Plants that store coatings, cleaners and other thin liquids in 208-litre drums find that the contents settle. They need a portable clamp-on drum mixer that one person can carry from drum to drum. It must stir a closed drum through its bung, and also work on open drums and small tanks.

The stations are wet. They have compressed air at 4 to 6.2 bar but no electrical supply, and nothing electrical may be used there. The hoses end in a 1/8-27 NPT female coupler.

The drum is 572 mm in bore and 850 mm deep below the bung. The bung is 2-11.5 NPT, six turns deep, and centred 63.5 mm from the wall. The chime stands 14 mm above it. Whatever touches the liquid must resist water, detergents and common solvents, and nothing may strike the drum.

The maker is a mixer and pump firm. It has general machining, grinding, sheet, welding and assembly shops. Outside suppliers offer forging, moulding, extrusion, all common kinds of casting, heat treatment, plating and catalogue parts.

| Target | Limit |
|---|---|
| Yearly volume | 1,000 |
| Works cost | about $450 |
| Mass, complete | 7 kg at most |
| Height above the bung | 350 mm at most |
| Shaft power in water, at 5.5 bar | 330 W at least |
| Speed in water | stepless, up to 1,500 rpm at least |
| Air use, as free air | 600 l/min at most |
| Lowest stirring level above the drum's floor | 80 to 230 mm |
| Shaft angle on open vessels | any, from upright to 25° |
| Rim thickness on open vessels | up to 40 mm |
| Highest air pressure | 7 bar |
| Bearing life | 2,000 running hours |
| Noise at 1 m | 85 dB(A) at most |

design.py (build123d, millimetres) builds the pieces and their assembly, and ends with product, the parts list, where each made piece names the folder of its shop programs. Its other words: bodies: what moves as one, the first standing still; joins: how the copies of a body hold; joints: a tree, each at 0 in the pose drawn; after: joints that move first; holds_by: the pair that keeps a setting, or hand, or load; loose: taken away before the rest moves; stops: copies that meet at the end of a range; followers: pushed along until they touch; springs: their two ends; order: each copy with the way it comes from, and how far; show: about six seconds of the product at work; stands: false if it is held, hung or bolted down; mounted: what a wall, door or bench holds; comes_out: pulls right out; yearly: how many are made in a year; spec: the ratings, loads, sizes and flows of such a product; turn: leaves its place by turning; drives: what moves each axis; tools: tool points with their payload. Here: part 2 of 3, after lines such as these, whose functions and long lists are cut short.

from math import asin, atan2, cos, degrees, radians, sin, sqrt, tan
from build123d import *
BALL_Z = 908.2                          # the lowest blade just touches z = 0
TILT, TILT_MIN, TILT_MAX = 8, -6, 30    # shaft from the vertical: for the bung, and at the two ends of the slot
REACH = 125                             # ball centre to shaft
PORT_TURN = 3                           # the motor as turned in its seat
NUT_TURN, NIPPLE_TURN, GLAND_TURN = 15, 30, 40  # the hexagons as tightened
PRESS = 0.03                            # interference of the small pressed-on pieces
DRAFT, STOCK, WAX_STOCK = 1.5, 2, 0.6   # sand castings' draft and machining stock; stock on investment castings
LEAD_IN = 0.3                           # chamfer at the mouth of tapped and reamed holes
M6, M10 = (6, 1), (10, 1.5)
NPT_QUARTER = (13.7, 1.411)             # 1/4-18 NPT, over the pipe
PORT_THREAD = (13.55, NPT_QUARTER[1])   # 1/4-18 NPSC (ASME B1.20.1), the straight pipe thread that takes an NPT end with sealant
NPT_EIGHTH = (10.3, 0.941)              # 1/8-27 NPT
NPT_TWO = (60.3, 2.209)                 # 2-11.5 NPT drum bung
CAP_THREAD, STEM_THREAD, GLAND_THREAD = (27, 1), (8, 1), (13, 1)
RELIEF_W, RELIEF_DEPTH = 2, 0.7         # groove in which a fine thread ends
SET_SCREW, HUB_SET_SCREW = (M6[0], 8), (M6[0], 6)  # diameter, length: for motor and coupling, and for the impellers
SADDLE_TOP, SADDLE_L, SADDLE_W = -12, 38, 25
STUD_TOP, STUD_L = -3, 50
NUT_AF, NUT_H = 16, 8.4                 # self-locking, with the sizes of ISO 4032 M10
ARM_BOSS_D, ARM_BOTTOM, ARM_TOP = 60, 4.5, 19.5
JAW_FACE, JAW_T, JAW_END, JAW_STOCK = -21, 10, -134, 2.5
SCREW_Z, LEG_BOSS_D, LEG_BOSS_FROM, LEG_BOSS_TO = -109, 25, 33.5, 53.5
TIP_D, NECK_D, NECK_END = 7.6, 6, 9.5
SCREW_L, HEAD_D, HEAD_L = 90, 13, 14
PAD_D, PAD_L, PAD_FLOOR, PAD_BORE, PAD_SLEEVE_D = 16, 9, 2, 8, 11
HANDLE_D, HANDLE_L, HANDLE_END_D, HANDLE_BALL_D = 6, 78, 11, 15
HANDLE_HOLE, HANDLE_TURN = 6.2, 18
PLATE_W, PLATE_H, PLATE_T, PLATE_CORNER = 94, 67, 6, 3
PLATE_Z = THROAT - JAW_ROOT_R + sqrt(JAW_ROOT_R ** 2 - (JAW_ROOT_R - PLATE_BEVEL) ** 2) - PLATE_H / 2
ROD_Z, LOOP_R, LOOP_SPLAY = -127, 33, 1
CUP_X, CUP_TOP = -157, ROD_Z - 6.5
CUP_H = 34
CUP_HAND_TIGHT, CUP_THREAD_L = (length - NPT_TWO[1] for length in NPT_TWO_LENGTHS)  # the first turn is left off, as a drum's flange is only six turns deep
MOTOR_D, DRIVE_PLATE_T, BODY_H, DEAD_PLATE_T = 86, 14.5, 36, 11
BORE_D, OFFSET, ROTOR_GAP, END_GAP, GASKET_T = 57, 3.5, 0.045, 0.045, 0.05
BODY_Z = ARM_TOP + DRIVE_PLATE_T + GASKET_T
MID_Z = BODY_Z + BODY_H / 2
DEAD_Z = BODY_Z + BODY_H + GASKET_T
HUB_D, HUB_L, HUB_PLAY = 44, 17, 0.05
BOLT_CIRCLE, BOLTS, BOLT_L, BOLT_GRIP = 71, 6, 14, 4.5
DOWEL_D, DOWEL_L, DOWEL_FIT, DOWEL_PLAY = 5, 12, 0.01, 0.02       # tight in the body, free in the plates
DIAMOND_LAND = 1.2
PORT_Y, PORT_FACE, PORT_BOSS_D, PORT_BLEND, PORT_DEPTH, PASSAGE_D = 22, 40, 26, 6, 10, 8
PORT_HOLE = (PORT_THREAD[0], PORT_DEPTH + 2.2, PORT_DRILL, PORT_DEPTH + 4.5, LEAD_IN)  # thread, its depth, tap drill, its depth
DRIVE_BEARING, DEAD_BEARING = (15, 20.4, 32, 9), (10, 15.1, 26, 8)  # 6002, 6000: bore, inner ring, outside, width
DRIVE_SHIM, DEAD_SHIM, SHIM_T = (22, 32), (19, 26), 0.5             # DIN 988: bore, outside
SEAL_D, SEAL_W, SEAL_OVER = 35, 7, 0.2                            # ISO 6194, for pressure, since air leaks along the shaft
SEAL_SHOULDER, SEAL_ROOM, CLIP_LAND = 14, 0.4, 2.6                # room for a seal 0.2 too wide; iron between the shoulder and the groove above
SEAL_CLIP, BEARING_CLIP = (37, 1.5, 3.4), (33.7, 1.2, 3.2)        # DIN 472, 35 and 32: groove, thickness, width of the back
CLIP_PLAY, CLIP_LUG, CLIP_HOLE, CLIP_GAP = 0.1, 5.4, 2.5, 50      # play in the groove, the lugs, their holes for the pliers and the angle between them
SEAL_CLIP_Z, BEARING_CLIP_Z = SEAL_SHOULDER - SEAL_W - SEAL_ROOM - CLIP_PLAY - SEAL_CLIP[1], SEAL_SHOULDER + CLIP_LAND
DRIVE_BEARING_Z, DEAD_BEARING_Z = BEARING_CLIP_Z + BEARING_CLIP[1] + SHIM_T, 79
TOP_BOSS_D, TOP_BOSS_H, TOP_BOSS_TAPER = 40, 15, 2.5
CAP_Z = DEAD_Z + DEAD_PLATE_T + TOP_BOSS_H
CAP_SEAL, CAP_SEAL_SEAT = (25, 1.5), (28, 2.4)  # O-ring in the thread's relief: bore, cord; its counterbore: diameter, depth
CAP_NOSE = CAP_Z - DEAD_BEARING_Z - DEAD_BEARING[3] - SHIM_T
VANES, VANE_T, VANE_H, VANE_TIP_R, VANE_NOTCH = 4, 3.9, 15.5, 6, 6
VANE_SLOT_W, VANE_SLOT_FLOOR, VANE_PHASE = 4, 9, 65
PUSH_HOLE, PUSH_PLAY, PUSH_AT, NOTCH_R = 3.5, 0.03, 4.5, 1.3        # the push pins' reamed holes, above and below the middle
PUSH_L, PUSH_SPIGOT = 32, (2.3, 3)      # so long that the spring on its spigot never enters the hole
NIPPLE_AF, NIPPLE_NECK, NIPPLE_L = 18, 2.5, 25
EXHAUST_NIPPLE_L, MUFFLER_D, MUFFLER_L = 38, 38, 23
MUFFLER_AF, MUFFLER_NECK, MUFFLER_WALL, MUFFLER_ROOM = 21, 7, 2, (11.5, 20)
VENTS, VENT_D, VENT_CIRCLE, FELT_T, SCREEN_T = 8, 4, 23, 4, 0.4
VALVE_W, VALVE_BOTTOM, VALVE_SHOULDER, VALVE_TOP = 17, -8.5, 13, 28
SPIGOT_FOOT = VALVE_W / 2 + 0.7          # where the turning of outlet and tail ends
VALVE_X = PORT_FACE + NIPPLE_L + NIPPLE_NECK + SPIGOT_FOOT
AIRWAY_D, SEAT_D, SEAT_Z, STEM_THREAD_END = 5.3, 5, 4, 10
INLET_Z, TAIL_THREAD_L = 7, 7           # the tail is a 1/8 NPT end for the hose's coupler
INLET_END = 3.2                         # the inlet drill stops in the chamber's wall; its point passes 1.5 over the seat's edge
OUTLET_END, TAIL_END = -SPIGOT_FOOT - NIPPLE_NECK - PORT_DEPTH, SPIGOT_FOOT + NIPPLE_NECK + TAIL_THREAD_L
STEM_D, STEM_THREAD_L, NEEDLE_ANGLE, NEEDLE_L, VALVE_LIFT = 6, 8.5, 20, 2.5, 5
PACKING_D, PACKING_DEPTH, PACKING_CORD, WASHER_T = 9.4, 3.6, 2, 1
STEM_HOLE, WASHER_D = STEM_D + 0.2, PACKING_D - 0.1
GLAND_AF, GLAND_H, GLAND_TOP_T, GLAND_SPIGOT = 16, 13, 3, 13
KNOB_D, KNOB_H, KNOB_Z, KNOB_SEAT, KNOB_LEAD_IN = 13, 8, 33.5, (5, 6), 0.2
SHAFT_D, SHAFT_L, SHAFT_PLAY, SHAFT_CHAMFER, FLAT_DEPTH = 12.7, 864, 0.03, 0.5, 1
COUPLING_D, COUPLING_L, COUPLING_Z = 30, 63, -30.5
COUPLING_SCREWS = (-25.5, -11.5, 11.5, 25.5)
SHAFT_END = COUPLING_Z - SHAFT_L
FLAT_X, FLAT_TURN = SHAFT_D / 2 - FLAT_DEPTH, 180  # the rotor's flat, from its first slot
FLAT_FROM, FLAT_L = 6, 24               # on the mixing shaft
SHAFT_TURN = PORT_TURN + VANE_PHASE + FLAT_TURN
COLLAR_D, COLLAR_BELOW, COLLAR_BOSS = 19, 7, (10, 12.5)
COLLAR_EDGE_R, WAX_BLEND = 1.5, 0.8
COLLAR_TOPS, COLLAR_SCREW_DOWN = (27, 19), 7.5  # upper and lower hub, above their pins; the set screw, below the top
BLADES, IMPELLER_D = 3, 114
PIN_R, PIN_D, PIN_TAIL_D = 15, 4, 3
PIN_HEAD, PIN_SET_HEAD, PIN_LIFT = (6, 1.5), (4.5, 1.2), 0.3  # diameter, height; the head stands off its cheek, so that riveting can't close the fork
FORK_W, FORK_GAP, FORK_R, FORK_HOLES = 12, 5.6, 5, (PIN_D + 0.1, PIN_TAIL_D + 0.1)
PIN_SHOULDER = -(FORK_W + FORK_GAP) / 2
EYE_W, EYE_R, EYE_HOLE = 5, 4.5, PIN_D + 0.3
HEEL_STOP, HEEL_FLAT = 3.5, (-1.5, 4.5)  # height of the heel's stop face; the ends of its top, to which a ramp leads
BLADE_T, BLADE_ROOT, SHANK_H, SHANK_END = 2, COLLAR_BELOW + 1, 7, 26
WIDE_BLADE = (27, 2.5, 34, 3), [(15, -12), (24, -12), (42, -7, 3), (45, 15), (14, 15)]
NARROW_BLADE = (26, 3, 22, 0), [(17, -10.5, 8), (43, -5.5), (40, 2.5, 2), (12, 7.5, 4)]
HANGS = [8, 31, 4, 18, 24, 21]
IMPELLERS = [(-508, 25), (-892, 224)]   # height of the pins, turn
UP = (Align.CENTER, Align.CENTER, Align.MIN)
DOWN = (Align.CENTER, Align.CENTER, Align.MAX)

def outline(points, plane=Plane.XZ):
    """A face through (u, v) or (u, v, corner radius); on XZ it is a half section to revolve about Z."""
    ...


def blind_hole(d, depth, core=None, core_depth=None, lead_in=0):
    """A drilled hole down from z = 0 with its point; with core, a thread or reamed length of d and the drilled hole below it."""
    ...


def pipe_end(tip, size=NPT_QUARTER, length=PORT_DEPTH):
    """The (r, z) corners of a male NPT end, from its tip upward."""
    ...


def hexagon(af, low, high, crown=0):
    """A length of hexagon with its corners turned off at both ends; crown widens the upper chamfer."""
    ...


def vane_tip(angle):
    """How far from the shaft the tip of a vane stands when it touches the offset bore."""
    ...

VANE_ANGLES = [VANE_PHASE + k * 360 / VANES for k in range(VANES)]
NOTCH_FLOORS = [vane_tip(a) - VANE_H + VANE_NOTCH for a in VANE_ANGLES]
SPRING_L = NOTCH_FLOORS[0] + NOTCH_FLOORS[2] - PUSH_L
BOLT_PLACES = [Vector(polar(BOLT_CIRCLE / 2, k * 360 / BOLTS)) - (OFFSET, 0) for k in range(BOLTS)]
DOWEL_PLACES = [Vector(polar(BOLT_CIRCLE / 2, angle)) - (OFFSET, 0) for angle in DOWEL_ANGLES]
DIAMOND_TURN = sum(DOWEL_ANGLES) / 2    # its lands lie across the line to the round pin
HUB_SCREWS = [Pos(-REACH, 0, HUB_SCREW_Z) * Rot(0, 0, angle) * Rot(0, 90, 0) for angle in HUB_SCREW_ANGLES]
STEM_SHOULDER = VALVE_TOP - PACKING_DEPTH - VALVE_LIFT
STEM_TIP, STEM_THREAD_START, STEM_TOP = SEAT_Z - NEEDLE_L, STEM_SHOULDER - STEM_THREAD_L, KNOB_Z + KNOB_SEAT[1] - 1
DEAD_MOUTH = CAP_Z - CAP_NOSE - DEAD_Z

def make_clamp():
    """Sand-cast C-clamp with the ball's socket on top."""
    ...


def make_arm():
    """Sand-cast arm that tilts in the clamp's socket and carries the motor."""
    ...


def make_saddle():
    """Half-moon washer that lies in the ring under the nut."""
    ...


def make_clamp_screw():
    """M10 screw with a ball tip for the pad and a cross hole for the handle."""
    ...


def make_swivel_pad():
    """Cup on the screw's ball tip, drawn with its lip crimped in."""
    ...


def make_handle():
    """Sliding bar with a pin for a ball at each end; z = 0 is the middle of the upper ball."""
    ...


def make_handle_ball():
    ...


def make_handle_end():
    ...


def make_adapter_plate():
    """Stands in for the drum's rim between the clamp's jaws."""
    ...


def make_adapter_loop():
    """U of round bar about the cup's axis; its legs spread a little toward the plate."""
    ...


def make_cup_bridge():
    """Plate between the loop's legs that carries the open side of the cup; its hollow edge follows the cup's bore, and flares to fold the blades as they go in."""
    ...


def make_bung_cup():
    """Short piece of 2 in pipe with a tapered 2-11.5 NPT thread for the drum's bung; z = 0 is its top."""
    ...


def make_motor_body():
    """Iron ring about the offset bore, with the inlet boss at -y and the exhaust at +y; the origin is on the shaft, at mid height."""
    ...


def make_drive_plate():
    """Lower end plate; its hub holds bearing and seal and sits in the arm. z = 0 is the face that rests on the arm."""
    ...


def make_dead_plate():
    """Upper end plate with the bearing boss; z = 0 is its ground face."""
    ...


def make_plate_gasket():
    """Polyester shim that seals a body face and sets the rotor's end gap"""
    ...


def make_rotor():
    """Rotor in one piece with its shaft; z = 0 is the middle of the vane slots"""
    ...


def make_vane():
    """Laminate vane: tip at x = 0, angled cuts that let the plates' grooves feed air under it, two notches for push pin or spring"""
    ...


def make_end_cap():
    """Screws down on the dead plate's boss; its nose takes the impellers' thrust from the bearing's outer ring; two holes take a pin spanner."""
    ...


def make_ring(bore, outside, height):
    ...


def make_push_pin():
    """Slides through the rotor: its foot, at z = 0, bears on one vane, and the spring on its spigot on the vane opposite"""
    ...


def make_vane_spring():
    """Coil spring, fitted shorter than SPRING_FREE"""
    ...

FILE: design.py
# ================================================================ Air fittings

def make_inlet_nipple():
    """Hexagon extension, 1/4-18 NPT into the motor and tapped NPSC for the valve; z = 0 is the port's face."""
    with BuildPart() as nipple:
        add(hexagon(NIPPLE_AF, NIPPLE_NECK, NIPPLE_L))
        revolve(outline([(0, -PORT_DEPTH), *pipe_end(-PORT_DEPTH), (0, NIPPLE_NECK)]), Axis.Z)
        with Locations((0, 0, NIPPLE_L)):
            add(blind_hole(*PORT_HOLE), mode=Mode.SUBTRACT)
        Hole(PASSAGE_D / 2)
    return nipple.part


def valve_tail():
    """The (r, x) corners of the valve's 1/8-27 NPT inlet, from its tip inward."""
    return [(r, TAIL_END - z) for r, z in pipe_end(0, NPT_EIGHTH, TAIL_THREAD_L)]


def valve_body_casting():
    """Investment casting, parted on y = 0: an octagonal block with three plain spigots."""
    spigots = [(Rot(0, 0, 90), GLAND_THREAD[0], VALVE_TOP), (Rot(0, -90, 90), NPT_QUARTER[0], -OUTLET_END), (Pos(0, 0, INLET_Z) * Rot(0, 90, 90), NPT_EIGHTH[0], TAIL_END)]
    with BuildPart() as casting:
        with BuildSketch(Plane.XZ) as block:
            with Locations((0, VALVE_BOTTOM)):
                Rectangle(VALVE_W, VALVE_SHOULDER - VALVE_BOTTOM, align=(Align.CENTER, Align.MIN))
            chamfer(block.vertices(), 4)
        extrude(amount=VALVE_W / 2, both=True)
        fillet(casting.edges(), 0.4)
        for place, d, length in spigots:
            with Locations(place):
                Cylinder(d / 2 + WAX_STOCK, length + WAX_STOCK, align=UP)
            fillet(casting.edges(Select.NEW), 0.55)
    return casting.part


def make_valve_body():
    """Needle valve: the threaded tail at +x opens above the seat, the 1/4-18 NPT outlet at -x below it."""
    gland, foot, floor = GLAND_THREAD[0] / 2, VALVE_TOP - GLAND_SPIGOT, VALVE_TOP - PACKING_DEPTH
    core, inlet = (STEM_THREAD[0] - STEM_THREAD[1]) / 2, Plane.ZX.shift_origin((0, 0, INLET_Z))
    with BuildPart() as valve:
        add(valve_body_casting())
        Box(2 * SPIGOT_FOOT, 2 * VALVE_W, 2 * foot, mode=Mode.INTERSECT)
        # The spigots as turned
        revolve(outline([(0, foot), (gland - RELIEF_DEPTH, foot), (gland - RELIEF_DEPTH, foot + RELIEF_W), (gland, foot + RELIEF_W), (gland, VALVE_TOP - RELIEF_DEPTH),
                         (gland - RELIEF_DEPTH, VALVE_TOP), (0, VALVE_TOP)]), Axis.Z)
        revolve(outline([(0, OUTLET_END), *pipe_end(OUTLET_END), (0, -SPIGOT_FOOT)], Plane.ZX), Axis.X)
        revolve(outline([(0, TAIL_END), *valve_tail(), (0, SPIGOT_FOOT)], inlet), Axis(inlet.origin, (1, 0, 0)))
        # Airways, seat, stem thread and packing recess
        with Locations(Pos(OUTLET_END, 0, 0) * Rot(0, -90, 0)):
            add(blind_hole(AIRWAY_D, 1 - OUTLET_END), mode=Mode.SUBTRACT)
        with Locations(Pos(TAIL_END, 0, INLET_Z) * Rot(0, 90, 0)):
            add(blind_hole(AIRWAY_D, TAIL_END - INLET_END), mode=Mode.SUBTRACT)
        revolve(outline([(0, 0), (SEAT_D / 2, 0), (SEAT_D / 2, SEAT_Z), (core, SEAT_Z), (core, STEM_THREAD_END), (STEM_THREAD[0] / 2, STEM_THREAD_END), (STEM_THREAD[0] / 2, floor),
                         (PACKING_D / 2, floor), (PACKING_D / 2, VALVE_TOP - 0.5), (PACKING_D / 2 + 0.2, VALVE_TOP), (0, VALVE_TOP)]), Axis.Z, mode=Mode.SUBTRACT)
    return valve.part


def make_valve_stem():
    """Threaded needle, drawn shut on its seat; the knob's seat is knurled."""
    slope, r, thread, knob = tan(radians(NEEDLE_ANGLE)), STEM_D / 2, STEM_THREAD[0] / 2, (KNOB_SEAT[0] + PRESS) / 2
    needle = r - 0.2
    with BuildPart() as stem:
        revolve(outline([(0, STEM_TIP), (SEAT_D / 2 - (SEAT_Z - STEM_TIP) * slope, STEM_TIP), (needle, SEAT_Z + (needle - SEAT_D / 2) / slope), (needle, STEM_THREAD_START),
                         (thread, STEM_THREAD_START + thread - needle), (thread, STEM_SHOULDER), (r, STEM_SHOULDER), (r, KNOB_Z - 0.5), (r - 0.2, KNOB_Z), (knob, KNOB_Z),
                         (knob, STEM_TOP - 0.5), (knob - 0.3, STEM_TOP), (0, STEM_TOP)]), Axis.Z)
    return stem.part


def make_packing_washer():
    """Floor of the packing, and the stem's stop when wide open"""
    return make_ring(STEM_HOLE, WASHER_D, WASHER_T)


def make_gland_nut():
    """z = 0 is the inner face that closes the packing recess."""
    thread, foot = GLAND_THREAD[0] / 2, GLAND_TOP_T - GLAND_H
    with BuildPart() as nut:
        add(hexagon(GLAND_AF, foot, GLAND_TOP_T, crown=2))
        revolve(outline([(0, foot), (thread + LEAD_IN, foot), (thread, foot + LEAD_IN), (thread, -RELIEF_W), (thread + 0.15, -RELIEF_W), (thread + 0.15, 0), (0, 0)]), Axis.Z, mode=Mode.SUBTRACT)
        Hole(STEM_HOLE / 2)
    return nut.part


def make_valve_knob():
    """Knurled on its rim."""
    with BuildPart() as knob:
        Cylinder(KNOB_D / 2, KNOB_H, align=UP)
        chamfer(knob.edges().filter_by(GeomType.CIRCLE), 1)
        Cylinder(KNOB_SEAT[0] / 2, KNOB_SEAT[1], align=UP, mode=Mode.SUBTRACT)
        chamfer(knob.edges(Select.LAST).sort_by(Axis.Z)[0], KNOB_LEAD_IN)
    return knob.part


# ================================================================ Coupling, shaft and impellers

def make_coupling():
    """Rigid sleeve, reamed 1/2 in through, with two set screws for each shaft."""
    with BuildPart() as coupling:
        Cylinder(COUPLING_D / 2, COUPLING_L)
        chamfer(coupling.edges().filter_by(GeomType.CIRCLE), 1)
        Hole(SHAFT_D / 2)
        chamfer(coupling.edges(Select.LAST).filter_by(GeomType.CIRCLE), SHAFT_CHAMFER)
        with Locations(*[Pos(0, 0, z) * Rot(0, 90, 0) for z in COUPLING_SCREWS]):
            Cylinder(M6[0] / 2, COUPLING_D, align=UP, mode=Mode.SUBTRACT)
    return coupling.part


def make_mixing_shaft():
    with BuildPart() as shaft:
        Cylinder((SHAFT_D - SHAFT_PLAY) / 2, SHAFT_L, align=UP)
        chamfer(shaft.edges().filter_by(GeomType.CIRCLE), SHAFT_CHAMFER)
        # Flat for the coupling's set screws
        with Locations((FLAT_X, 0, SHAFT_L - FLAT_FROM)):
            Box(2, SHAFT_D, FLAT_L, align=(Align.MIN, Align.CENTER, Align.MAX), mode=Mode.SUBTRACT)
    return shaft.part


FORKS = [Rot(0, 0, k * 360 / BLADES) * Pos(PIN_R, 0, 0) for k in range(BLADES)]
COLLAR_SCREWS = [Pos(0, 0, top - COLLAR_SCREW_DOWN) * Rot(0, 0, 180) * Rot(0, 90, 0) for top in COLLAR_TOPS]
LONG_HUB, SHORT_HUB = zip(COLLAR_TOPS, COLLAR_SCREWS)


def make_hub(top, screw, machined=True):
    """Investment-cast collar with three forks; z = 0 is the level of the pins."""
    with BuildPart() as fork:
        with BuildSketch(Plane.XZ):
            Circle(FORK_R)
            Polygon((0, FORK_R), (5 - PIN_R, FORK_R), (5 - PIN_R, -COLLAR_BELOW), (-FORK_R, -COLLAR_BELOW), polar(FORK_R, -65), align=None)
        extrude(amount=FORK_W / 2, both=True)
        Box(2 * FORK_R, FORK_GAP, 2 * COLLAR_BELOW, mode=Mode.SUBTRACT)
    with BuildPart() as hub:
        with Locations((0, 0, -COLLAR_BELOW)):
            Cylinder(COLLAR_D / 2, COLLAR_BELOW + top, align=UP)
        fillet(hub.edges().sort_by(Axis.Z)[-1], COLLAR_EDGE_R)
        with Locations(screw):
            Cylinder(COLLAR_BOSS[0] / 2, COLLAR_BOSS[1], align=UP)
        fillet(hub.edges(Select.NEW), WAX_BLEND)
        with Locations(*FORKS):
            add(fork.part)
        fillet(hub.edges(Select.NEW).filter_by_position(Axis.Z, 1 - COLLAR_BELOW, top), WAX_BLEND)
        if machined:
            Hole(SHAFT_D / 2)
            with Locations(screw):
                Cylinder(M6[0] / 2, COLLAR_BOSS[1], align=UP, mode=Mode.SUBTRACT)
            with Locations(*FORKS):
                for d, side in zip(FORK_HOLES, (1, -1)):
                    Cylinder(d / 2, FORK_W / 2, rotation=(side * 90, 0, 0), align=UP, mode=Mode.SUBTRACT)
    return hub.part


def make_impeller_hub():
    return make_hub(*LONG_HUB)


def make_short_impeller_hub():
    return make_hub(*SHORT_HUB)


def camber_line(chord, camber, pitch, trail):
    """The middle of a blade's section, as (y, z) about its pin. It leads at -y and is hollow underneath, to pump downward."""
    return Pos(trail, 0) * Rot(0, 0, -pitch) * Edge.make_three_point_arc((-chord / 2, -camber), (0, 0), (chord / 2, -camber))


def heel_top(section):
    """The heel is no lower than the leading edge, so that the gate on it can be cut off flush."""
    return max(FORK_R, (camber_line(*section) @ 0).Y + BLADE_T / 2)


def make_blade(section, plan, machined=True):
    """Investment-cast blade, open along +x about its pin. Its tapered leading edge folds it on the way in through the bung, its sloping heel and shoulders on the way out."""
    half, high, heel, slope, trail = EYE_W / 2, SHANK_H / 2, heel_top(section), tan(radians(section[2])), section[3]
    with BuildPart() as blade:
        with BuildSketch(Plane.YZ):
            SlotArc(camber_line(*section), BLADE_T)
        extrude(amount=IMPELLER_D / 2)
        with BuildSketch():
            add(outline([(BLADE_ROOT, -half - 0.5), *plan, (BLADE_ROOT, half + 0.5)], Plane.XY))
            with Locations((-PIN_R, 0)):
                Circle(IMPELLER_D / 2, mode=Mode.INTERSECT)
        extrude(amount=IMPELLER_D / 2, both=True, mode=Mode.INTERSECT)
        # The eye has two flats that meet the fork's root: the heel stops it level, the underside folded
        with BuildSketch(Plane.XZ):
            Circle(EYE_R)
            add(outline([(-FORK_R, 2), (-EYE_R, 0), (0, -EYE_R), (2, -FORK_R), (COLLAR_BELOW, -FORK_R), (COLLAR_BELOW, high),
                         (HEEL_FLAT[1], heel, 2), (HEEL_FLAT[0], heel, 2), (-FORK_R, HEEL_STOP, 0.5)], Plane.XY))
        extrude(amount=half, both=True)
        # The shank twists from the eye into the plate
        loft([outline([(-half, -high), (half, -high), (half, high), (-half, high)], Plane.YZ.offset(COLLAR_BELOW)),
              outline([(y + trail, z - y * slope) for y, z in ((-2, -0.5), (2, -0.5), (2, 0.5), (-2, 0.5))], Plane.YZ.offset(SHANK_END))])
        if machined:
            Cylinder(EYE_HOLE / 2, EYE_W, rotation=(90, 0, 0), mode=Mode.SUBTRACT)
    return blade.part


def make_wide_blade():
    return make_blade(*WIDE_BLADE)


def make_narrow_blade():
    return make_blade(*NARROW_BLADE)


def hinge_pin_outline(tail_end):
    """The (r, z) corners of the rivet before it is set, from the head down; z = 0 is the outside of the near cheek."""
    head, top = PIN_HEAD[0] / 2, PIN_LIFT + PIN_HEAD[1]
    return [(0, top), (head - 1, top), (head, top - 0.7), (head, PIN_LIFT), (PIN_D / 2, PIN_LIFT), (PIN_D / 2, PIN_SHOULDER), (PIN_TAIL_D / 2, PIN_SHOULDER), (PIN_TAIL_D / 2, tail_end), (0, tail_end)]


def make_hinge_pin():
    """Shoulder rivet, as set: it grips only the far cheek, so that the blade stays free."""
    with BuildPart() as rivet:
        revolve(outline(hinge_pin_outline(-FORK_W)), Axis.Z)
        with Locations((0, 0, -FORK_W)):
            Cylinder(PIN_SET_HEAD[0] / 2, PIN_SET_HEAD[1], align=DOWN)
        fillet(rivet.edges().sort_by(Axis.Z)[0], 0.8)
    return rivet.part


# ================================================================ Bought parts

def make_set_screw(d, length):
    """ISO 4029, with a cup point."""
    cup = d / 4
    with BuildPart() as screw:
        revolve(outline([(0, 0), (d / 2, 0), (d / 2, 0.6 * cup - length), (cup, -length), (0, 0.6 * cup - length)]), Axis.Z)
        with BuildSketch():
            RegularPolygon(d / 4, 6, major_radius=False)
        extrude(amount=-0.39 * length, mode=Mode.SUBTRACT)
    return screw.part


def make_plate_screw():
    """ISO 4762 M6."""
    with BuildPart() as screw:
        revolve(outline([(0, -BOLT_L), (2.4, -BOLT_L), (3, 0.6 - BOLT_L), (3, 0), (5, 0), (5, 5.4), (4.5, 6), (0, 6)]), Axis.Z)
        with BuildSketch(Plane.XY.offset(6)):
            RegularPolygon(2.5, 6, major_radius=False)
        extrude(amount=-3.3, mode=Mode.SUBTRACT)
    return screw.part


def make_dowel():
    """ISO 2338."""
    with BuildPart() as dowel:
        Cylinder(DOWEL_D / 2, DOWEL_L, align=UP)
        chamfer(dowel.edges().filter_by(GeomType.CIRCLE), 0.4)
    return dowel.part


def make_diamond_pin():
    """Ground m6 dowel whose upper half is relieved to two lands, along x"""
    r, land = DOWEL_D / 2, DIAMOND_LAND / 2
    with BuildPart() as pin:
        add(make_dowel())
        with BuildSketch(Plane.XY.offset(DOWEL_L / 2)):
            Circle(DOWEL_D)
            Polygon((r, -land), (r + 1, 0), (r, land), (0, 0.8 * r), (-r, land), (-r - 1, 0), (-r, -land), (0, -0.8 * r), align=None, mode=Mode.SUBTRACT)
        extrude(amount=DOWEL_L / 2, mode=Mode.SUBTRACT)
    return pin.part


def make_pivot_stud():
    with BuildPart() as stud:
        Cylinder(M10[0] / 2, STUD_L, align=DOWN)
        chamfer(stud.edges().filter_by(GeomType.CIRCLE), 0.6)
    return stud.part


def make_pivot_nut():
    with BuildPart() as nut:
        add(hexagon(NUT_AF, 0, NUT_H))
        Hole(M10[0] / 2)
    return nut.part


def make_bearing(bore, ring, outside, width):
    """Inner and outer ring."""
    return make_ring(bore, ring, width), make_ring(ring + 0.6, outside, width)


def make_circlip(groove, thickness, back):
    """DIN 472, as it lies in its groove."""
    r, taper = groove / 2, back / 4
    with BuildPart() as clip:
        with BuildSketch():
            Circle(r)
            with Locations((taper, 0)):
                Circle(r - back + taper, mode=Mode.SUBTRACT)
            Polygon((0, 0), polar(2 * r, -CLIP_GAP / 2), polar(2 * r, CLIP_GAP / 2), align=None, mode=Mode.SUBTRACT)
            with Locations(*[polar(r - CLIP_HOLE, side * CLIP_GAP / 2) for side in (1, -1)]):
                Circle(CLIP_LUG - CLIP_HOLE)
                Circle(CLIP_HOLE / 2, mode=Mode.SUBTRACT)
            Circle(r, mode=Mode.INTERSECT)
        extrude(amount=thickness)
    return clip.part


def make_shaft_seal():
    """Nitrile lip seal, lip toward the motor."""
    r, out = DRIVE_BEARING[0] / 2, (SEAL_D + SEAL_OVER) / 2
    with BuildPart() as seal:
        revolve(outline([(r + 0.5, 0), (out, 0), (out, SEAL_W), (out - 2, SEAL_W), (out - 2, 2), (r + 2.5, 2), (r + 2.5, 6), (r + 0.6, 6), (r - 0.25, 5), (r + 0.5, 2)]), Axis.Z)
    return seal.part


def make_exhaust_nipple():
    """Steel pipe nipple, 1/4 NPT x 1 1/2 in."""
    middle = EXHAUST_NIPPLE_L / 2
    with BuildPart() as nipple:
        revolve(outline([(0, 0), *pipe_end(0)[:-1], (NPT_QUARTER[0] / 2, middle), (0, middle)]), Axis.Z)
        mirror(about=Plane.XY.offset(middle))
        Hole(4.6)
    return nipple.part


def make_muffler():
    """Crimped shell with a 1/4 in pipe socket; it vents through its domed end."""
    r, (floor, roof) = MUFFLER_D / 2, MUFFLER_ROOM
    seam = (floor + roof) / 2
    with BuildPart() as muffler:
        add(hexagon(MUFFLER_AF, 0, MUFFLER_NECK + 2))
        revolve(outline([(0, MUFFLER_NECK), (r - 6, MUFFLER_NECK), (r, floor - 1, 1), (r, seam - 0.5), (r - 0.6, seam), (r, seam + 0.5), (r, roof + 0.5, 2),
                         (r / 2, MUFFLER_L, 15), (0, MUFFLER_L)]), Axis.Z)
        Cylinder(PORT_THREAD[0] / 2, floor, align=UP, mode=Mode.SUBTRACT)
        with Locations((0, 0, floor)):
            Cylinder(r - MUFFLER_WALL, roof - floor, align=UP, mode=Mode.SUBTRACT)
        with Locations((0, 0, roof)), PolarLocations(VENT_CIRCLE / 2, VENTS):
            Cylinder(VENT_D / 2, MUFFLER_L - roof, align=UP, mode=Mode.SUBTRACT)
    return muffler.part


def make_muffler_disc(thickness):
    """The muffler's felt, or the wire screen that backs it"""
    with BuildPart() as disc:
        Cylinder(MUFFLER_D / 2 - MUFFLER_WALL, thickness, align=DOWN)
    return disc.part


# ================================================================ Places

ALONG_X = Rot(0, 90, 0)
BALL = Pos(0, 0, BALL_Z)
HEAD = BALL * Rot(0, TILT, 0)
SPINDLE = HEAD * Pos(-REACH, 0, 0)
MOTOR = SPINDLE * Rot(0, 0, PORT_TURN)
ROTOR = MOTOR * Pos(0, 0, MID_Z)
COUPLING = SPINDLE * Pos(0, 0, COUPLING_Z) * Rot(0, 0, SHAFT_TURN)
INLET = ROTOR * Pos(PORT_FACE, -PORT_Y, 0) * ALONG_X
EXHAUST = ROTOR * Pos(PORT_FACE - PORT_DEPTH, PORT_Y, 0) * ALONG_X
MUFFLER = EXHAUST * Pos(0, 0, EXHAUST_NIPPLE_L - PORT_DEPTH)
VALVE = ROTOR * Pos(VALVE_X, -PORT_Y, 0)
PAD = BALL * Pos(JAW_FACE + PLATE_T, 0, SCREW_Z) * Rot(HANDLE_TURN, 0, 0) * ALONG_X
SCREW = PAD * Pos(0, 0, PAD_FLOOR)
HANDLE = SCREW * Pos(0, 0, SCREW_L - HEAD_L / 2) * Rot(0, -90, 0) * Pos(0, 0, HEAD_D / 2 + sqrt(HANDLE_BALL_D ** 2 - HANDLE_HOLE ** 2) / 2)
CUP = BALL * Pos(CUP_X, 0, CUP_TOP)
VANE_PLACES = [ROTOR * Rot(0, 0, a) * Pos(vane_tip(a), 0, 0) for a in VANE_ANGLES]
PUSH_PLACES = [ROTOR * Rot(0, 0, VANE_ANGLES[k]) * Pos(-NOTCH_FLOORS[k + 2], 0, z) * ALONG_X for k, z in enumerate((PUSH_AT, -PUSH_AT))]
SPRING_PLACES = [place * Pos(0, 0, PUSH_L) for place in PUSH_PLACES]
ROUND_PINS, DIAMOND_PINS = ([ROTOR * Pos(p) * Rot(0, 0, DIAMOND_TURN) * Rot(flip, 0, 0) * Pos(0, 0, (BODY_H - DOWEL_L) / 2) for flip in (180, 0)] for p in DOWEL_PLACES)
HUBS = [SPINDLE * Pos(0, 0, z) * Rot(0, 0, turn) for z, turn in IMPELLERS]
PINS = [hub * fork for hub in HUBS for fork in FORKS]
BLADE_PLACES = [pin * Rot(0, 90 - hang, 0) for pin, hang in zip(PINS, HANGS)]

if __name__ == "__main__":
    drive_inner, drive_outer = make_bearing(*DRIVE_BEARING)
    dead_inner, dead_outer = make_bearing(*DEAD_BEARING)
    gasket, vane, spring, bolt, dowel = make_plate_gasket(), make_vane(), make_vane_spring(), make_plate_screw(), make_dowel()
    push_pin, diamond_pin = make_push_pin(), make_diamond_pin()
    wide, narrow, rivet = make_wide_blade(), make_narrow_blade(), make_hinge_pin()
    set_screw, hub_screw = make_set_screw(*SET_SCREW), make_set_screw(*HUB_SET_SCREW)
    assembly = Compound(children=[
        BALL * make_clamp(),  # Clamp-1
        SCREW * make_clamp_screw(),  # Clamp screw-1
        PAD * make_swivel_pad(),  # Swivel pad-1
        HANDLE * make_handle(),  # Handle-1
        HANDLE * make_handle_ball(),  # Handle ball-1
        HANDLE * Pos(0, 0, -HANDLE_L) * Rot(180, 0, 0) * make_handle_end(),  # Handle end-1
        BALL * Pos(0, 0, STUD_TOP) * make_pivot_stud(),  # Pivot stud-1
        BALL * make_saddle(),  # Saddle-1
        BALL * Pos(0, 0, SADDLE_TOP) * Rot(0, 0, NUT_TURN) * make_pivot_nut(),  # Pivot nut-1
        HEAD * make_arm(),  # Arm-1
        *[HEAD * place * Pos(0, 0, (HUB_D - HUB_PLAY) / 2 + SET_SCREW[1]) * set_screw for place in HUB_SCREWS],  # Motor set screw
        BALL * Pos(JAW_FACE, 0, PLATE_Z) * Plane.YZ.location * make_adapter_plate(),  # Adapter plate-1
        BALL * Pos(CUP_X, 0, ROD_Z) * make_adapter_loop(),  # Adapter loop-1
        CUP * make_cup_bridge(),  # Cup bridge-1
        CUP * make_bung_cup(),  # Bung cup-1
        ROTOR * make_motor_body(),  # Motor body-1
        MOTOR * Pos(0, 0, ARM_TOP) * make_drive_plate(),  # Drive plate-1
        MOTOR * Pos(0, 0, DEAD_Z) * make_dead_plate(),  # Dead plate-1
        *[MOTOR * Pos(0, 0, z - GASKET_T) * gasket for z in (BODY_Z, DEAD_Z)],  # Plate gasket
        *[place * dowel for place in ROUND_PINS],  # Dowel
        *[place * diamond_pin for place in DIAMOND_PINS],  # Diamond pin
        *[ROTOR * Rot(flip, 0, 0) * Pos(p) * Pos(0, 0, BODY_H / 2 + GASKET_T + BOLT_GRIP) * bolt for flip in (180, 0) for p in BOLT_PLACES],  # Plate screw
        ROTOR * Rot(0, 0, VANE_PHASE) * make_rotor(),  # Rotor-1
        *[place * vane for place in VANE_PLACES],  # Vane
        *[place * push_pin for place in PUSH_PLACES],  # Push pin
        *[place * spring for place in SPRING_PLACES],  # Vane spring
        MOTOR * Pos(0, 0, DRIVE_BEARING_Z) * drive_inner,  # Drive bearing inner-1
        MOTOR * Pos(0, 0, DRIVE_BEARING_Z) * drive_outer,  # Drive bearing outer-1
        MOTOR * Pos(0, 0, DEAD_BEARING_Z) * dead_inner,  # Dead bearing inner-1
        MOTOR * Pos(0, 0, DEAD_BEARING_Z) * dead_outer,  # Dead bearing outer-1
        MOTOR * Pos(0, 0, DRIVE_BEARING_Z - SHIM_T) * make_ring(*DRIVE_SHIM, SHIM_T),  # Drive shim-1
        MOTOR * Pos(0, 0, DEAD_BEARING_Z + DEAD_BEARING[3]) * make_ring(*DEAD_SHIM, SHIM_T),  # Dead shim-1

        MOTOR * Pos(0, 0, BEARING_CLIP_Z) * make_circlip(*BEARING_CLIP),  # Bearing circlip-1
        MOTOR * Pos(0, 0, SEAL_CLIP_Z) * make_circlip(*SEAL_CLIP),  # Seal circlip-1
        MOTOR * Pos(0, 0, SEAL_SHOULDER - SEAL_W) * make_shaft_seal(),  # Shaft seal-1
        MOTOR * Pos(0, 0, CAP_Z - RELIEF_W / 2) * Torus(sum(CAP_SEAL) / 2, CAP_SEAL[1] / 2),  # Cap seal-1
        MOTOR * Pos(0, 0, CAP_Z) * make_end_cap(),  # End cap-1
        INLET * Rot(0, 0, NIPPLE_TURN) * make_inlet_nipple(),  # Inlet nipple-1
        VALVE * make_valve_body(),  # Valve body-1
        VALVE * make_valve_stem(),  # Valve stem-1
        VALVE * Pos(0, 0, VALVE_TOP - PACKING_DEPTH) * make_packing_washer(),  # Packing washer-1
        VALVE * Pos(0, 0, VALVE_TOP - PACKING_DEPTH + WASHER_T + PACKING_CORD / 2) * Torus((STEM_D + PACKING_CORD) / 2, PACKING_CORD / 2),  # Packing-1
        VALVE * Pos(0, 0, VALVE_TOP) * Rot(0, 0, GLAND_TURN) * make_gland_nut(),  # Gland nut-1
        VALVE * Pos(0, 0, KNOB_Z) * make_valve_knob(),  # Valve knob-1
        EXHAUST * make_exhaust_nipple(),  # Exhaust nipple-1
        MUFFLER * make_muffler(),  # Muffler-1
        MUFFLER * Pos(0, 0, MUFFLER_ROOM[1]) * make_muffler_disc(SCREEN_T),  # Muffler screen-1
        MUFFLER * Pos(0, 0, MUFFLER_ROOM[1] - SCREEN_T) * make_muffler_disc(FELT_T),  # Muffler felt-1
        COUPLING * make_coupling(),  # Coupling-1
        *[COUPLING * Pos(FLAT_X + SET_SCREW[1], 0, z) * ALONG_X * set_screw for z in COUPLING_SCREWS],  # Coupling set screw
        COUPLING * Pos(0, 0, -SHAFT_L) * make_mixing_shaft(),  # Mixing shaft-1
        HUBS[0] * make_impeller_hub(),  # Impeller hub-1
        HUBS[1] * make_short_impeller_hub(),  # Short impeller hub-1
        *[hub * place * Pos(0, 0, (SHAFT_D - SHAFT_PLAY) / 2 + HUB_SET_SCREW[1]) * hub_screw for hub, place in zip(HUBS, COLLAR_SCREWS)],  # Hub set screw
        *[place * wide for place in BLADE_PLACES[:BLADES]],  # Wide blade
        *[place * narrow for place in BLADE_PLACES[BLADES:]],  # Narrow blade
        *[place * Rot(90, 0, 0) * Pos(0, 0, FORK_W / 2) * rivet for place in PINS],  # Hinge pin
    ])


# ================================================================ Product

def at(place, x=0, y=0, z=0):
    return [round(v, 4) for v in (place * Pos(x, y, z)).position]


def way(place, x=0, y=0, z=0):
    return [round(v, 6) for v in (place * Pos(x, y, z)).position - place.position]


def copies(name, last, first=1):
    return [f"{name}-{k}" for k in range(first, last + 1)]


def thread(male, size, start, end):
    return {"male": male, "d": size[0], "pitch": size[1], "from": start, "to": end}


def locking_set_screw(d, length):
    return {"bought": f"cup point set screw ISO 4029 M{d}x{length}, A4, with locking patch", "material": STAINLESS, "finish": "stainless steel",
            "threads": [thread(True, M6, [0, 0, 0], [0, 0, -length])]}


def put(names, source, travel):
    return {"put": [names] if isinstance(names, str) else names, "from": source, "travel": travel}


BLUE, STAINLESS, DARK = "#0a84b2 paint", "stainless steel 316", "dark grey stainless steel"
CAST = "aluminium A356"  # ordered from the foundry in T6, for a yield of 165 N/mm2 at least
TURNED, MILD = "free-cutting steel 11SMnPb30", "mild steel S235"
MUFFLER_UNIT = "exhaust muffler 1/4 NPT with felt and screen"
MADE = {
    "Clamp": (CAST, "aluminium", thread(False, M10, [LEG_BOSS_TO, 0, SCREW_Z], [LEG_BOSS_FROM, 0, SCREW_Z])),
    "Arm": (CAST, "aluminium"),
    "Saddle": ("aluminium 6061-T6", "aluminium"),
    "Clamp screw": (TURNED, "zinc steel", thread(True, M10, [0, 0, NECK_END], [0, 0, SCREW_L - HEAD_L - 3])),
    "Swivel pad": (MILD, "zinc steel"),
    "Handle": ("alloy steel 42CrMo4", "zinc steel"),
    "Handle ball": (TURNED, "zinc steel"),
    "Handle end": (TURNED, "zinc steel"),
    "Adapter plate": (MILD, "zinc steel"),
    "Adapter loop": ("structural steel S355", "zinc steel"),
    "Cup bridge": (MILD, "zinc steel"),
    "Bung cup": (MILD, "zinc steel", thread(True, NPT_TWO, [0, 0, -CUP_H], [0, 0, CUP_THREAD_L - CUP_H])),
    "Motor body": ("cast iron", BLUE, *[thread(False, PORT_THREAD, [PORT_FACE, y, 0], [PORT_FACE - PORT_HOLE[1], y, 0]) for y in (PORT_Y, -PORT_Y)]),
    "Drive plate": ("cast iron", BLUE),
    "Dead plate": ("cast iron", BLUE, thread(False, CAP_THREAD, [0, 0, DEAD_PLATE_T + TOP_BOSS_H - CAP_SEAL_SEAT[1]], [0, 0, DEAD_MOUTH + RELIEF_W])),
    "End cap": (TURNED, BLUE, thread(True, CAP_THREAD, [0, 0, -RELIEF_W], [0, 0, 1.3 - CAP_NOSE])),
    "Plate gasket": ("polyester film", "clear"),
    "Rotor": ("alloy steel 42CrMo4", "steel"),
    "Vane": ("phenolic laminate", "brown plastic"),
    "Push pin": ("tool steel O1", "steel"),
    "Vane spring": ("spring steel", "steel"),
    "Valve body": ("brass CC754S", "brass", thread(True, PORT_THREAD, [OUTLET_END, 0, 0], [OUTLET_END + PORT_DEPTH, 0, 0]),
                   thread(True, NPT_EIGHTH, [TAIL_END, 0, INLET_Z], [TAIL_END - TAIL_THREAD_L, 0, INLET_Z]),
                   thread(True, GLAND_THREAD, [0, 0, VALVE_TOP], [0, 0, VALVE_TOP - GLAND_SPIGOT + RELIEF_W]), thread(False, STEM_THREAD, [0, 0, VALVE_TOP - PACKING_DEPTH], [0, 0, STEM_THREAD_END])),
    "Valve stem": ("brass C360", "brass", thread(True, STEM_THREAD, [0, 0, STEM_THREAD_START], [0, 0, STEM_SHOULDER])),
    "Packing washer": ("brass C360", "brass"),
    "Gland nut": ("brass C360", "nickel", thread(False, GLAND_THREAD, [0, 0, GLAND_TOP_T - GLAND_H], [0, 0, -RELIEF_W])),
    "Valve knob": ("brass C360", "nickel"),
    "Coupling": (STAINLESS, "stainless steel"),
    "Mixing shaft": (STAINLESS, "stainless steel"),
    "Impeller hub": (STAINLESS, DARK),
    "Short impeller hub": (STAINLESS, DARK),
    "Wide blade": (STAINLESS, DARK),
    "Narrow blade": (STAINLESS, DARK),
    "Hinge pin": (STAINLESS, "stainless steel"),
}
PIECES = {name: {"folder": name.lower().replace(" ", "_"), "material": material, "finish": finish, **({"threads": threads} if threads else {})}
          for name, (material, finish, *threads) in MADE.items()}
PIECES["Swivel pad"]["set"] = PIECES["Hinge pin"]["set"] = True
PIECES |= {
    "Pivot stud": {"bought": f"ROD M10x{STUD_L}"},  # class 8.8; its nut is tightened to 25 N m
    "Pivot nut": {"bought": "self-locking hexagon nut M10, centre-lock, sizes of ISO 4032", "material": "bolt steel 23MnB4", "finish": "zinc steel",
                  "threads": [thread(False, M10, [0, 0, 0], [0, 0, NUT_H])]},
    "Motor set screw": locking_set_screw(*SET_SCREW),
    "Plate screw": {"bought": f"ISO4762 M6x{BOLT_L}", "finish": BLUE},
    "Dowel": {"bought": f"ISO2338 {DOWEL_D}x{DOWEL_L}"},
    "Diamond pin": {"bought": f"diamond locating pin {DOWEL_D} x {DOWEL_L}, hardened", "material": "bearing steel 100Cr6", "finish": "steel", "grams": 1.6},
    # Both bearings are shielded and greased for life
    "Drive bearing inner": {"bought": "BEARING 6002"},
    "Drive bearing outer": {"bought": "BEARING 6002"},
    "Dead bearing inner": {"bought": "BEARING 6000"},
    "Dead bearing outer": {"bought": "BEARING 6000"},
    **{name: {"bought": f"precision shim ring DIN 988 {bore} x {outside} x {SHIM_T}, picked from steps of 0.01", "material": "spring steel", "finish": "steel"}
       for name, (bore, outside) in (("Drive shim", DRIVE_SHIM), ("Dead shim", DEAD_SHIM))},
    **{name: {"bought": f"internal circlip DIN 472 {bore} x {clip[1]}", "material": "spring steel", "finish": "blackened steel", "grams": grams, "flexible": True}
       for name, bore, clip, grams in (("Bearing circlip", DRIVE_BEARING[2], BEARING_CLIP, 2.2), ("Seal circlip", SEAL_D, SEAL_CLIP, 3.5))},
    "Cap seal": {"bought": "ORING %gx%g" % CAP_SEAL, "material": "rubber NBR"},
    "Shaft seal": {"bought": f"rotary shaft lip seal {DRIVE_BEARING[0]} x {SEAL_D} x {SEAL_W}, NBR, pressure type, 10 bar", "material": "rubber NBR", "finish": "black rubber", "grams": 9},
    "Packing": {"bought": f"ORING {STEM_D}x{PACKING_CORD}", "material": "rubber NBR"},
    "Inlet nipple": {"bought": "hexagon pipe extension 1/4 NPT, male x female", "material": TURNED, "finish": "zinc steel", "grams": 38,
                     "threads": [thread(True, PORT_THREAD, [0, 0, -PORT_DEPTH], [0, 0, NIPPLE_NECK]), thread(False, PORT_THREAD, [0, 0, NIPPLE_L], [0, 0, NIPPLE_L - PORT_HOLE[1]])]},
    "Exhaust nipple": {"bought": "pipe nipple 1/4 NPT x 1 1/2 in", "material": MILD, "finish": "zinc steel", "grams": 23,
                       "threads": [thread(True, PORT_THREAD, [0, 0, 0], [0, 0, 14]), thread(True, PORT_THREAD, [0, 0, EXHAUST_NIPPLE_L], [0, 0, EXHAUST_NIPPLE_L - 14])]},
    "Muffler": {"bought": MUFFLER_UNIT, "material": "aluminium A380", "finish": "aluminium", "grams": 24,
                "threads": [thread(False, PORT_THREAD, [0, 0, 0], [0, 0, MUFFLER_ROOM[0]])]},
    "Muffler screen": {"bought": MUFFLER_UNIT, "material": "stainless steel 304", "finish": "stainless steel", "grams": 1},
    "Muffler felt": {"bought": MUFFLER_UNIT, "material": "felt", "finish": "felt", "grams": 1},
    "Coupling set screw": locking_set_screw(*SET_SCREW),
    "Hub set screw": locking_set_screw(*HUB_SET_SCREW),
}

HUB_COPIES = ["Impeller hub-1", "Short impeller hub-1"]
BLADE_COPIES = copies("Wide blade", BLADES) + copies("Narrow blade", BLADES)
ADAPTER = ["Adapter plate-1", "Adapter loop-1", "Cup bridge-1", "Bung cup-1"]
DOWEL_COPIES = copies("Dowel", 2) + copies("Diamond pin", 2)
MUFFLER_COPIES = ["Muffler-1", "Muffler screen-1", "Muffler felt-1"]
ABOVE, BELOW, PORT_SIDE = way(HEAD, z=1), way(HEAD, z=-1), way(MOTOR, x=1)
CLAMP_OPEN = (LEG_BOSS_FROM - JAW_FACE - PLATE_T - PAD_L) / M10[1] * 360
HANDLE_SLIDE = HANDLE_L - HEAD_D - sum(sqrt(d ** 2 - HANDLE_HOLE ** 2) / 2 for d in (HANDLE_BALL_D, HANDLE_END_D))
VALVE_OPEN = VALVE_LIFT / STEM_THREAD[1] * 360
LIFT_LEAN, LIFT_OUT = 0.85, 900
NUT_LOOSE, NUT_OFF = 90, (STUD_TOP - SADDLE_TOP + 1.5) / M10[1] * 360

# Supply: filtered, oiled air at 4 to 6.2 bar, 510 l/min, from a 3/8 in hose whose coupler screws on the valve's tail.
# It passes needle valve, inlet nipple, vanes, exhaust nipple and muffler; a branch through the plates' grooves holds the vanes out. Nothing is electric.
product = {
    "name": "Clamp-on drum mixer with vane air motor",
    "yearly": 1000,
    "pieces": PIECES,
    "bodies": {
        "adapter": ADAPTER,
        "clamp": ["Clamp-1", "Pivot stud-1"],
        "screw": ["Clamp screw-1"],
        "pad": ["Swivel pad-1"],
        "handle": ["Handle-1", "Handle ball-1", "Handle end-1"],
        "nut": ["Pivot nut-1"],
        "saddle": ["Saddle-1"],
        "head": ["Arm-1", *copies("Motor set screw", 2), "Motor body-1", "Drive plate-1", "Dead plate-1", *copies("Plate gasket", 2), *DOWEL_COPIES,
                 *copies("Plate screw", 2 * BOLTS), "Drive bearing outer-1", "Dead bearing outer-1", "Drive shim-1", "Dead shim-1", "Bearing circlip-1", "Seal circlip-1", "Shaft seal-1", "Cap seal-1", "End cap-1",
                 "Inlet nipple-1", "Valve body-1", "Packing washer-1", "Packing-1", "Gland nut-1", "Exhaust nipple-1", *MUFFLER_COPIES],
        "needle": ["Valve stem-1", "Valve knob-1"],
        "rotor": ["Rotor-1", "Drive bearing inner-1", "Dead bearing inner-1", *copies("Vane spring", 2), "Coupling-1", *copies("Coupling set screw", 4),
                  "Mixing shaft-1", *HUB_COPIES, *copies("Hub set screw", 2), *copies("Hinge pin", 2 * BLADES)],
        **{f"vane {k + 1}": [f"Vane-{k + 1}"] for k in range(VANES)},
        **{f"push pin {k + 1}": [f"Push pin-{k + 1}"] for k in range(2)},
        **{f"blade {k + 1}": [name] for k, name in enumerate(BLADE_COPIES)},
    },
    "joins": [
        ["Pivot stud-1", "Clamp-1", "glue"],  # thread locker
        ["Inlet nipple-1", "Motor body-1", "glue"], ["Valve body-1", "Inlet nipple-1", "glue"],  # anaerobic sealant, which NPT joints under pressure need
        ["Handle ball-1", "Handle-1", "press"], ["Handle end-1", "Handle-1", "press"], ["Valve knob-1", "Valve stem-1", "press"],  # on knurls
        # MIG fillet welds; the legs' ends are also welded from behind and dressed flush with the plate
        ["Adapter loop-1", "Adapter plate-1", "weld"], ["Cup bridge-1", "Adapter loop-1", "weld"], ["Bung cup-1", "Adapter loop-1", "weld"], ["Bung cup-1", "Cup bridge-1", "weld"],
        *[[name, "Motor body-1", "press"] for name in DOWEL_COPIES],
        *[[name, HUB_COPIES[k // BLADES], "stake"] for k, name in enumerate(copies("Hinge pin", 2 * BLADES))],  # orbitally riveted
        ["Drive bearing inner-1", "Rotor-1", "press"], ["Dead bearing inner-1", "Rotor-1", "press"],
        ["Bearing circlip-1", "Drive plate-1", "snap"], ["Seal circlip-1", "Drive plate-1", "snap"], ["Shaft seal-1", "Drive plate-1", "press"],
    ],
    "joints": [
        # With its screw opened the clamp only rests on the plate: the mixer is leant to the middle of the cup and drawn out along its shaft
        {"name": "lift", "type": "turn-slide", "on": "adapter", "moves": "clamp", "at": at(SPINDLE, z=SHAFT_END), "axis": way(Rot(0, TILT - LIFT_LEAN, 0), z=1), "about": [0, -1, 0],
         "range": {"slide": [0, LIFT_OUT], "turn": [0, LIFT_LEAN]}, "loose": True,
         "after": {"clamp screw": 3600, "lift.turn": LIFT_LEAN, **{f"blade {k + 1}": -hang for k, hang in enumerate(HANGS)}}},
        # The range starts on the adapter's plate; on an open drum the pad runs on by PLATE_T, up to the jaw
        {"name": "clamp screw", "type": "screw", "on": "clamp", "moves": "screw", "at": at(SCREW), "axis": [1, 0, 0], "pitch": M10[1], "range": [0, CLAMP_OPEN]},
        {"name": "pad", "type": "hinge", "on": "screw", "moves": "pad", "at": at(SCREW, z=TIP_D / 2), "axis": [1, 0, 0]},  # it also rocks a little on its ball
        {"name": "handle", "type": "slide", "on": "screw", "moves": "handle", "at": at(HANDLE), "axis": way(HANDLE, z=1), "range": [0, HANDLE_SLIDE], "holds_by": "hand"},
        {"name": "pivot nut", "type": "screw", "on": "clamp", "moves": "nut", "at": at(BALL), "axis": [0, 0, 1], "pitch": M10[1], "range": [0, NUT_OFF], "comes_out": True},
        # Swivel and tilt have their whole ranges on an open drum; in the adapter the cup limits them
        {"name": "swivel", "type": "hinge", "on": "clamp", "moves": "saddle", "at": at(BALL), "axis": [0, 0, 1], "after": {"pivot nut": NUT_LOOSE, "lift.slide": LIFT_OUT}, "holds_by": ["Pivot nut-1", "Saddle-1"]},
        {"name": "tilt", "type": "hinge", "on": "saddle", "moves": "head", "at": at(BALL), "axis": [0, 1, 0], "range": [TILT_MIN - TILT, TILT_MAX - TILT], "after": {"pivot nut": NUT_LOOSE, "lift.slide": LIFT_OUT},
         "holds_by": ["Saddle-1", "Arm-1"]},
        {"name": "valve", "type": "screw", "on": "head", "moves": "needle", "at": at(VALVE), "axis": ABOVE, "pitch": STEM_THREAD[1], "range": [0, VALVE_OPEN],
         "holds_by": ["Packing-1", "Valve stem-1"]},
        {"name": "spindle", "type": "hinge", "on": "head", "moves": "rotor", "at": at(ROTOR), "axis": BELOW},
        *[{"name": f"vane {k + 1}", "type": "slide", "on": "rotor", "moves": f"vane {k + 1}", "at": at(place), "axis": way(place, x=1),
           "range": [vane_tip(0) - vane_tip(angle), vane_tip(180) - vane_tip(angle)]} for k, (place, angle) in enumerate(zip(VANE_PLACES, VANE_ANGLES))],
        *[{"name": f"push pin {k + 1}", "type": "slide", "on": "rotor", "moves": f"push pin {k + 1}", "at": at(place, z=PUSH_L / 2), "axis": way(place, z=-1),
           "range": [vane_tip(0) - vane_tip(angle), vane_tip(180) - vane_tip(angle)]} for k, (place, angle) in enumerate(zip(PUSH_PLACES, VANE_ANGLES[2:]))],
        *[{"name": f"blade {k + 1}", "type": "hinge", "on": "rotor", "moves": f"blade {k + 1}", "at": at(pin), "axis": way(pin, y=-1), "range": [-HANGS[k], 90 - HANGS[k]],
           "holds_by": "load"} for k, pin in enumerate(PINS)],
    ],
    "stops": [
        {"joint": "clamp screw", "at": 0, "between": ["Swivel pad-1", "Adapter plate-1"]},
        {"joint": "clamp screw", "at": CLAMP_OPEN, "between": ["Swivel pad-1", "Clamp-1"]},
        {"joint": "handle", "at": 0, "between": ["Handle ball-1", "Clamp screw-1"]},
        {"joint": "handle", "at": HANDLE_SLIDE, "between": ["Handle end-1", "Clamp screw-1"]},
        *[{"joint": "tilt", "at": end, "between": ["Arm-1", "Pivot stud-1"]} for end in (TILT_MIN - TILT, TILT_MAX - TILT)],
        {"joint": "valve", "at": 0, "between": ["Valve stem-1", "Valve body-1"]},
        {"joint": "valve", "at": VALVE_OPEN, "between": ["Valve stem-1", "Packing washer-1"]},
        *[{"joint": f"blade {k + 1}", "at": end - HANGS[k], "between": [name, HUB_COPIES[k // BLADES]]} for k, name in enumerate(BLADE_COPIES) for end in (0, 90)],
    ],
    "followers": [{"joint": f"vane {k + 1}", "between": [f"Vane-{k + 1}", "Motor body-1"], "toward": 1} for k in range(VANES)]
                 + [{"joint": f"push pin {k + 1}", "between": [f"Push pin-{k + 1}", f"Vane-{k + 3}"], "toward": 1} for k in range(2)],
    "springs": [{"copy": f"Vane spring-{k + 1}", "from": [f"push pin {k + 1}", at(place)], "to": [f"vane {k + 1}", at(place, z=SPRING_L)]} for k, place in enumerate(SPRING_PLACES)],
    # 373 W at 1725 rpm and 5.5 bar; peak is the stalled torque, as a mean over a turn; 3000 rpm at most, running free: in water the impellers take the full power at 1725
    "drives": [{"joint": "spindle", "by": ["Motor body-1", "Rotor-1"], "rated": 2.1, "peak": 2.8, "speed": 18000, "brake": False}],
    "tools": [{"on": name, "at": at(place), "payload_kg": 6} for name, place in zip(HUB_COPIES, HUBS)],
    "stands": False,
    "mounted": ["Bung cup-1"],  # screwed into the drum's bung
    "order": [
        {"group": "adapter", "steps": [{"put": ["Adapter loop-1"]}, put("Cup bridge-1", [1, 0, 0], 120), put("Bung cup-1", [0, 0, -1], 20), put("Adapter plate-1", [1, 0, 0], 20)]},
        {"group": "handle", "steps": [{"put": ["Handle-1"]}, put("Handle end-1", way(HANDLE, z=-1), 20)]},
        {"group": "screw", "steps": [{"put": ["Clamp screw-1"]}, put("@handle", way(HANDLE, z=-1), 30), put("Handle ball-1", way(HANDLE, z=1), 20)]},
        {"group": "valve", "steps": [{"put": ["Valve body-1"]}, *[put(f"{name}-1", ABOVE, 40) for name in ("Valve stem", "Packing washer", "Packing", "Gland nut", "Valve knob")]]},
        {"group": "rotor", "steps": [
            {"put": ["Rotor-1"]}, *[put(f"{name}-{k + 1}", way(place, z=1), 50) for k, place in enumerate(PUSH_PLACES) for name in ("Push pin", "Vane spring")],
            *[put(f"Vane-{k + 1}", way(place, x=1), 20) for k, place in enumerate(VANE_PLACES)]]},
        {"group": "cap", "steps": [{"put": ["End cap-1"]}, put("Cap seal-1", BELOW, 15)]},
        {"group": "motor", "steps": [
            {"put": ["Motor body-1"]}, put(DOWEL_COPIES[::2], BELOW, 15), put(DOWEL_COPIES[1::2], ABOVE, 15),
            put("Plate gasket-1", BELOW, 15), put("Drive plate-1", BELOW, 20), put(copies("Plate screw", BOLTS), BELOW, 45),
            put("@rotor", ABOVE, 115), put(["Drive bearing inner-1", "Drive bearing outer-1"], BELOW, 60), put("Drive shim-1", BELOW, 55), put("Bearing circlip-1", BELOW, 55),
            put("Shaft seal-1", BELOW, 50), put("Seal circlip-1", BELOW, 50),
            put("Plate gasket-2", ABOVE, 30), put("Dead plate-1", ABOVE, 30), put(copies("Plate screw", 2 * BOLTS, BOLTS + 1), ABOVE, 40),
            put(["Dead bearing inner-1", "Dead bearing outer-1"], ABOVE, 25), put("Dead shim-1", ABOVE, 15), put("@cap", ABOVE, 20),
            put("Inlet nipple-1", PORT_SIDE, 20), put("@valve", PORT_SIDE, 20), put("Exhaust nipple-1", PORT_SIDE, 80), put(MUFFLER_COPIES, PORT_SIDE, 50)]},
        *[{"group": f"impeller {n + 1}", "steps": [
            {"put": [HUB_COPIES[n]]},
            *[step for k in range(n * BLADES, (n + 1) * BLADES) for step in (put(BLADE_COPIES[k], way(PINS[k], x=1), 20), put(f"Hinge pin-{k + 1}", way(PINS[k], y=-1), 25))]]}
          for n in range(2)],
        {"group": "shaft", "steps": [
            {"put": ["Mixing shaft-1"]},
            *[step for n, (z, _) in enumerate(IMPELLERS) for step in (put(f"@impeller {n + 1}", BELOW, z - SHAFT_END + 40), put(f"Hub set screw-{n + 1}", way(HUBS[n] * COLLAR_SCREWS[n], z=1), 20))]]},
        # The plate backs the pad while the screw is run into it and the lip is crimped
        {"put": ["Clamp-1"]}, put("@adapter", [0, 0, -1], 80), put("Swivel pad-1", [0, 0, -1], 40), put("@screw", [1, 0, 0], 80), put("Pivot stud-1", [0, 0, 1], 40),
        put("Arm-1", [0, 0, 1], 40), {"put": ["Saddle-1"], "path": [[0, 0, 21], [0, -40, 0]]}, {"put": ["Pivot nut-1"], "path": [[0, 0, 11], [0, -40, 0]]},
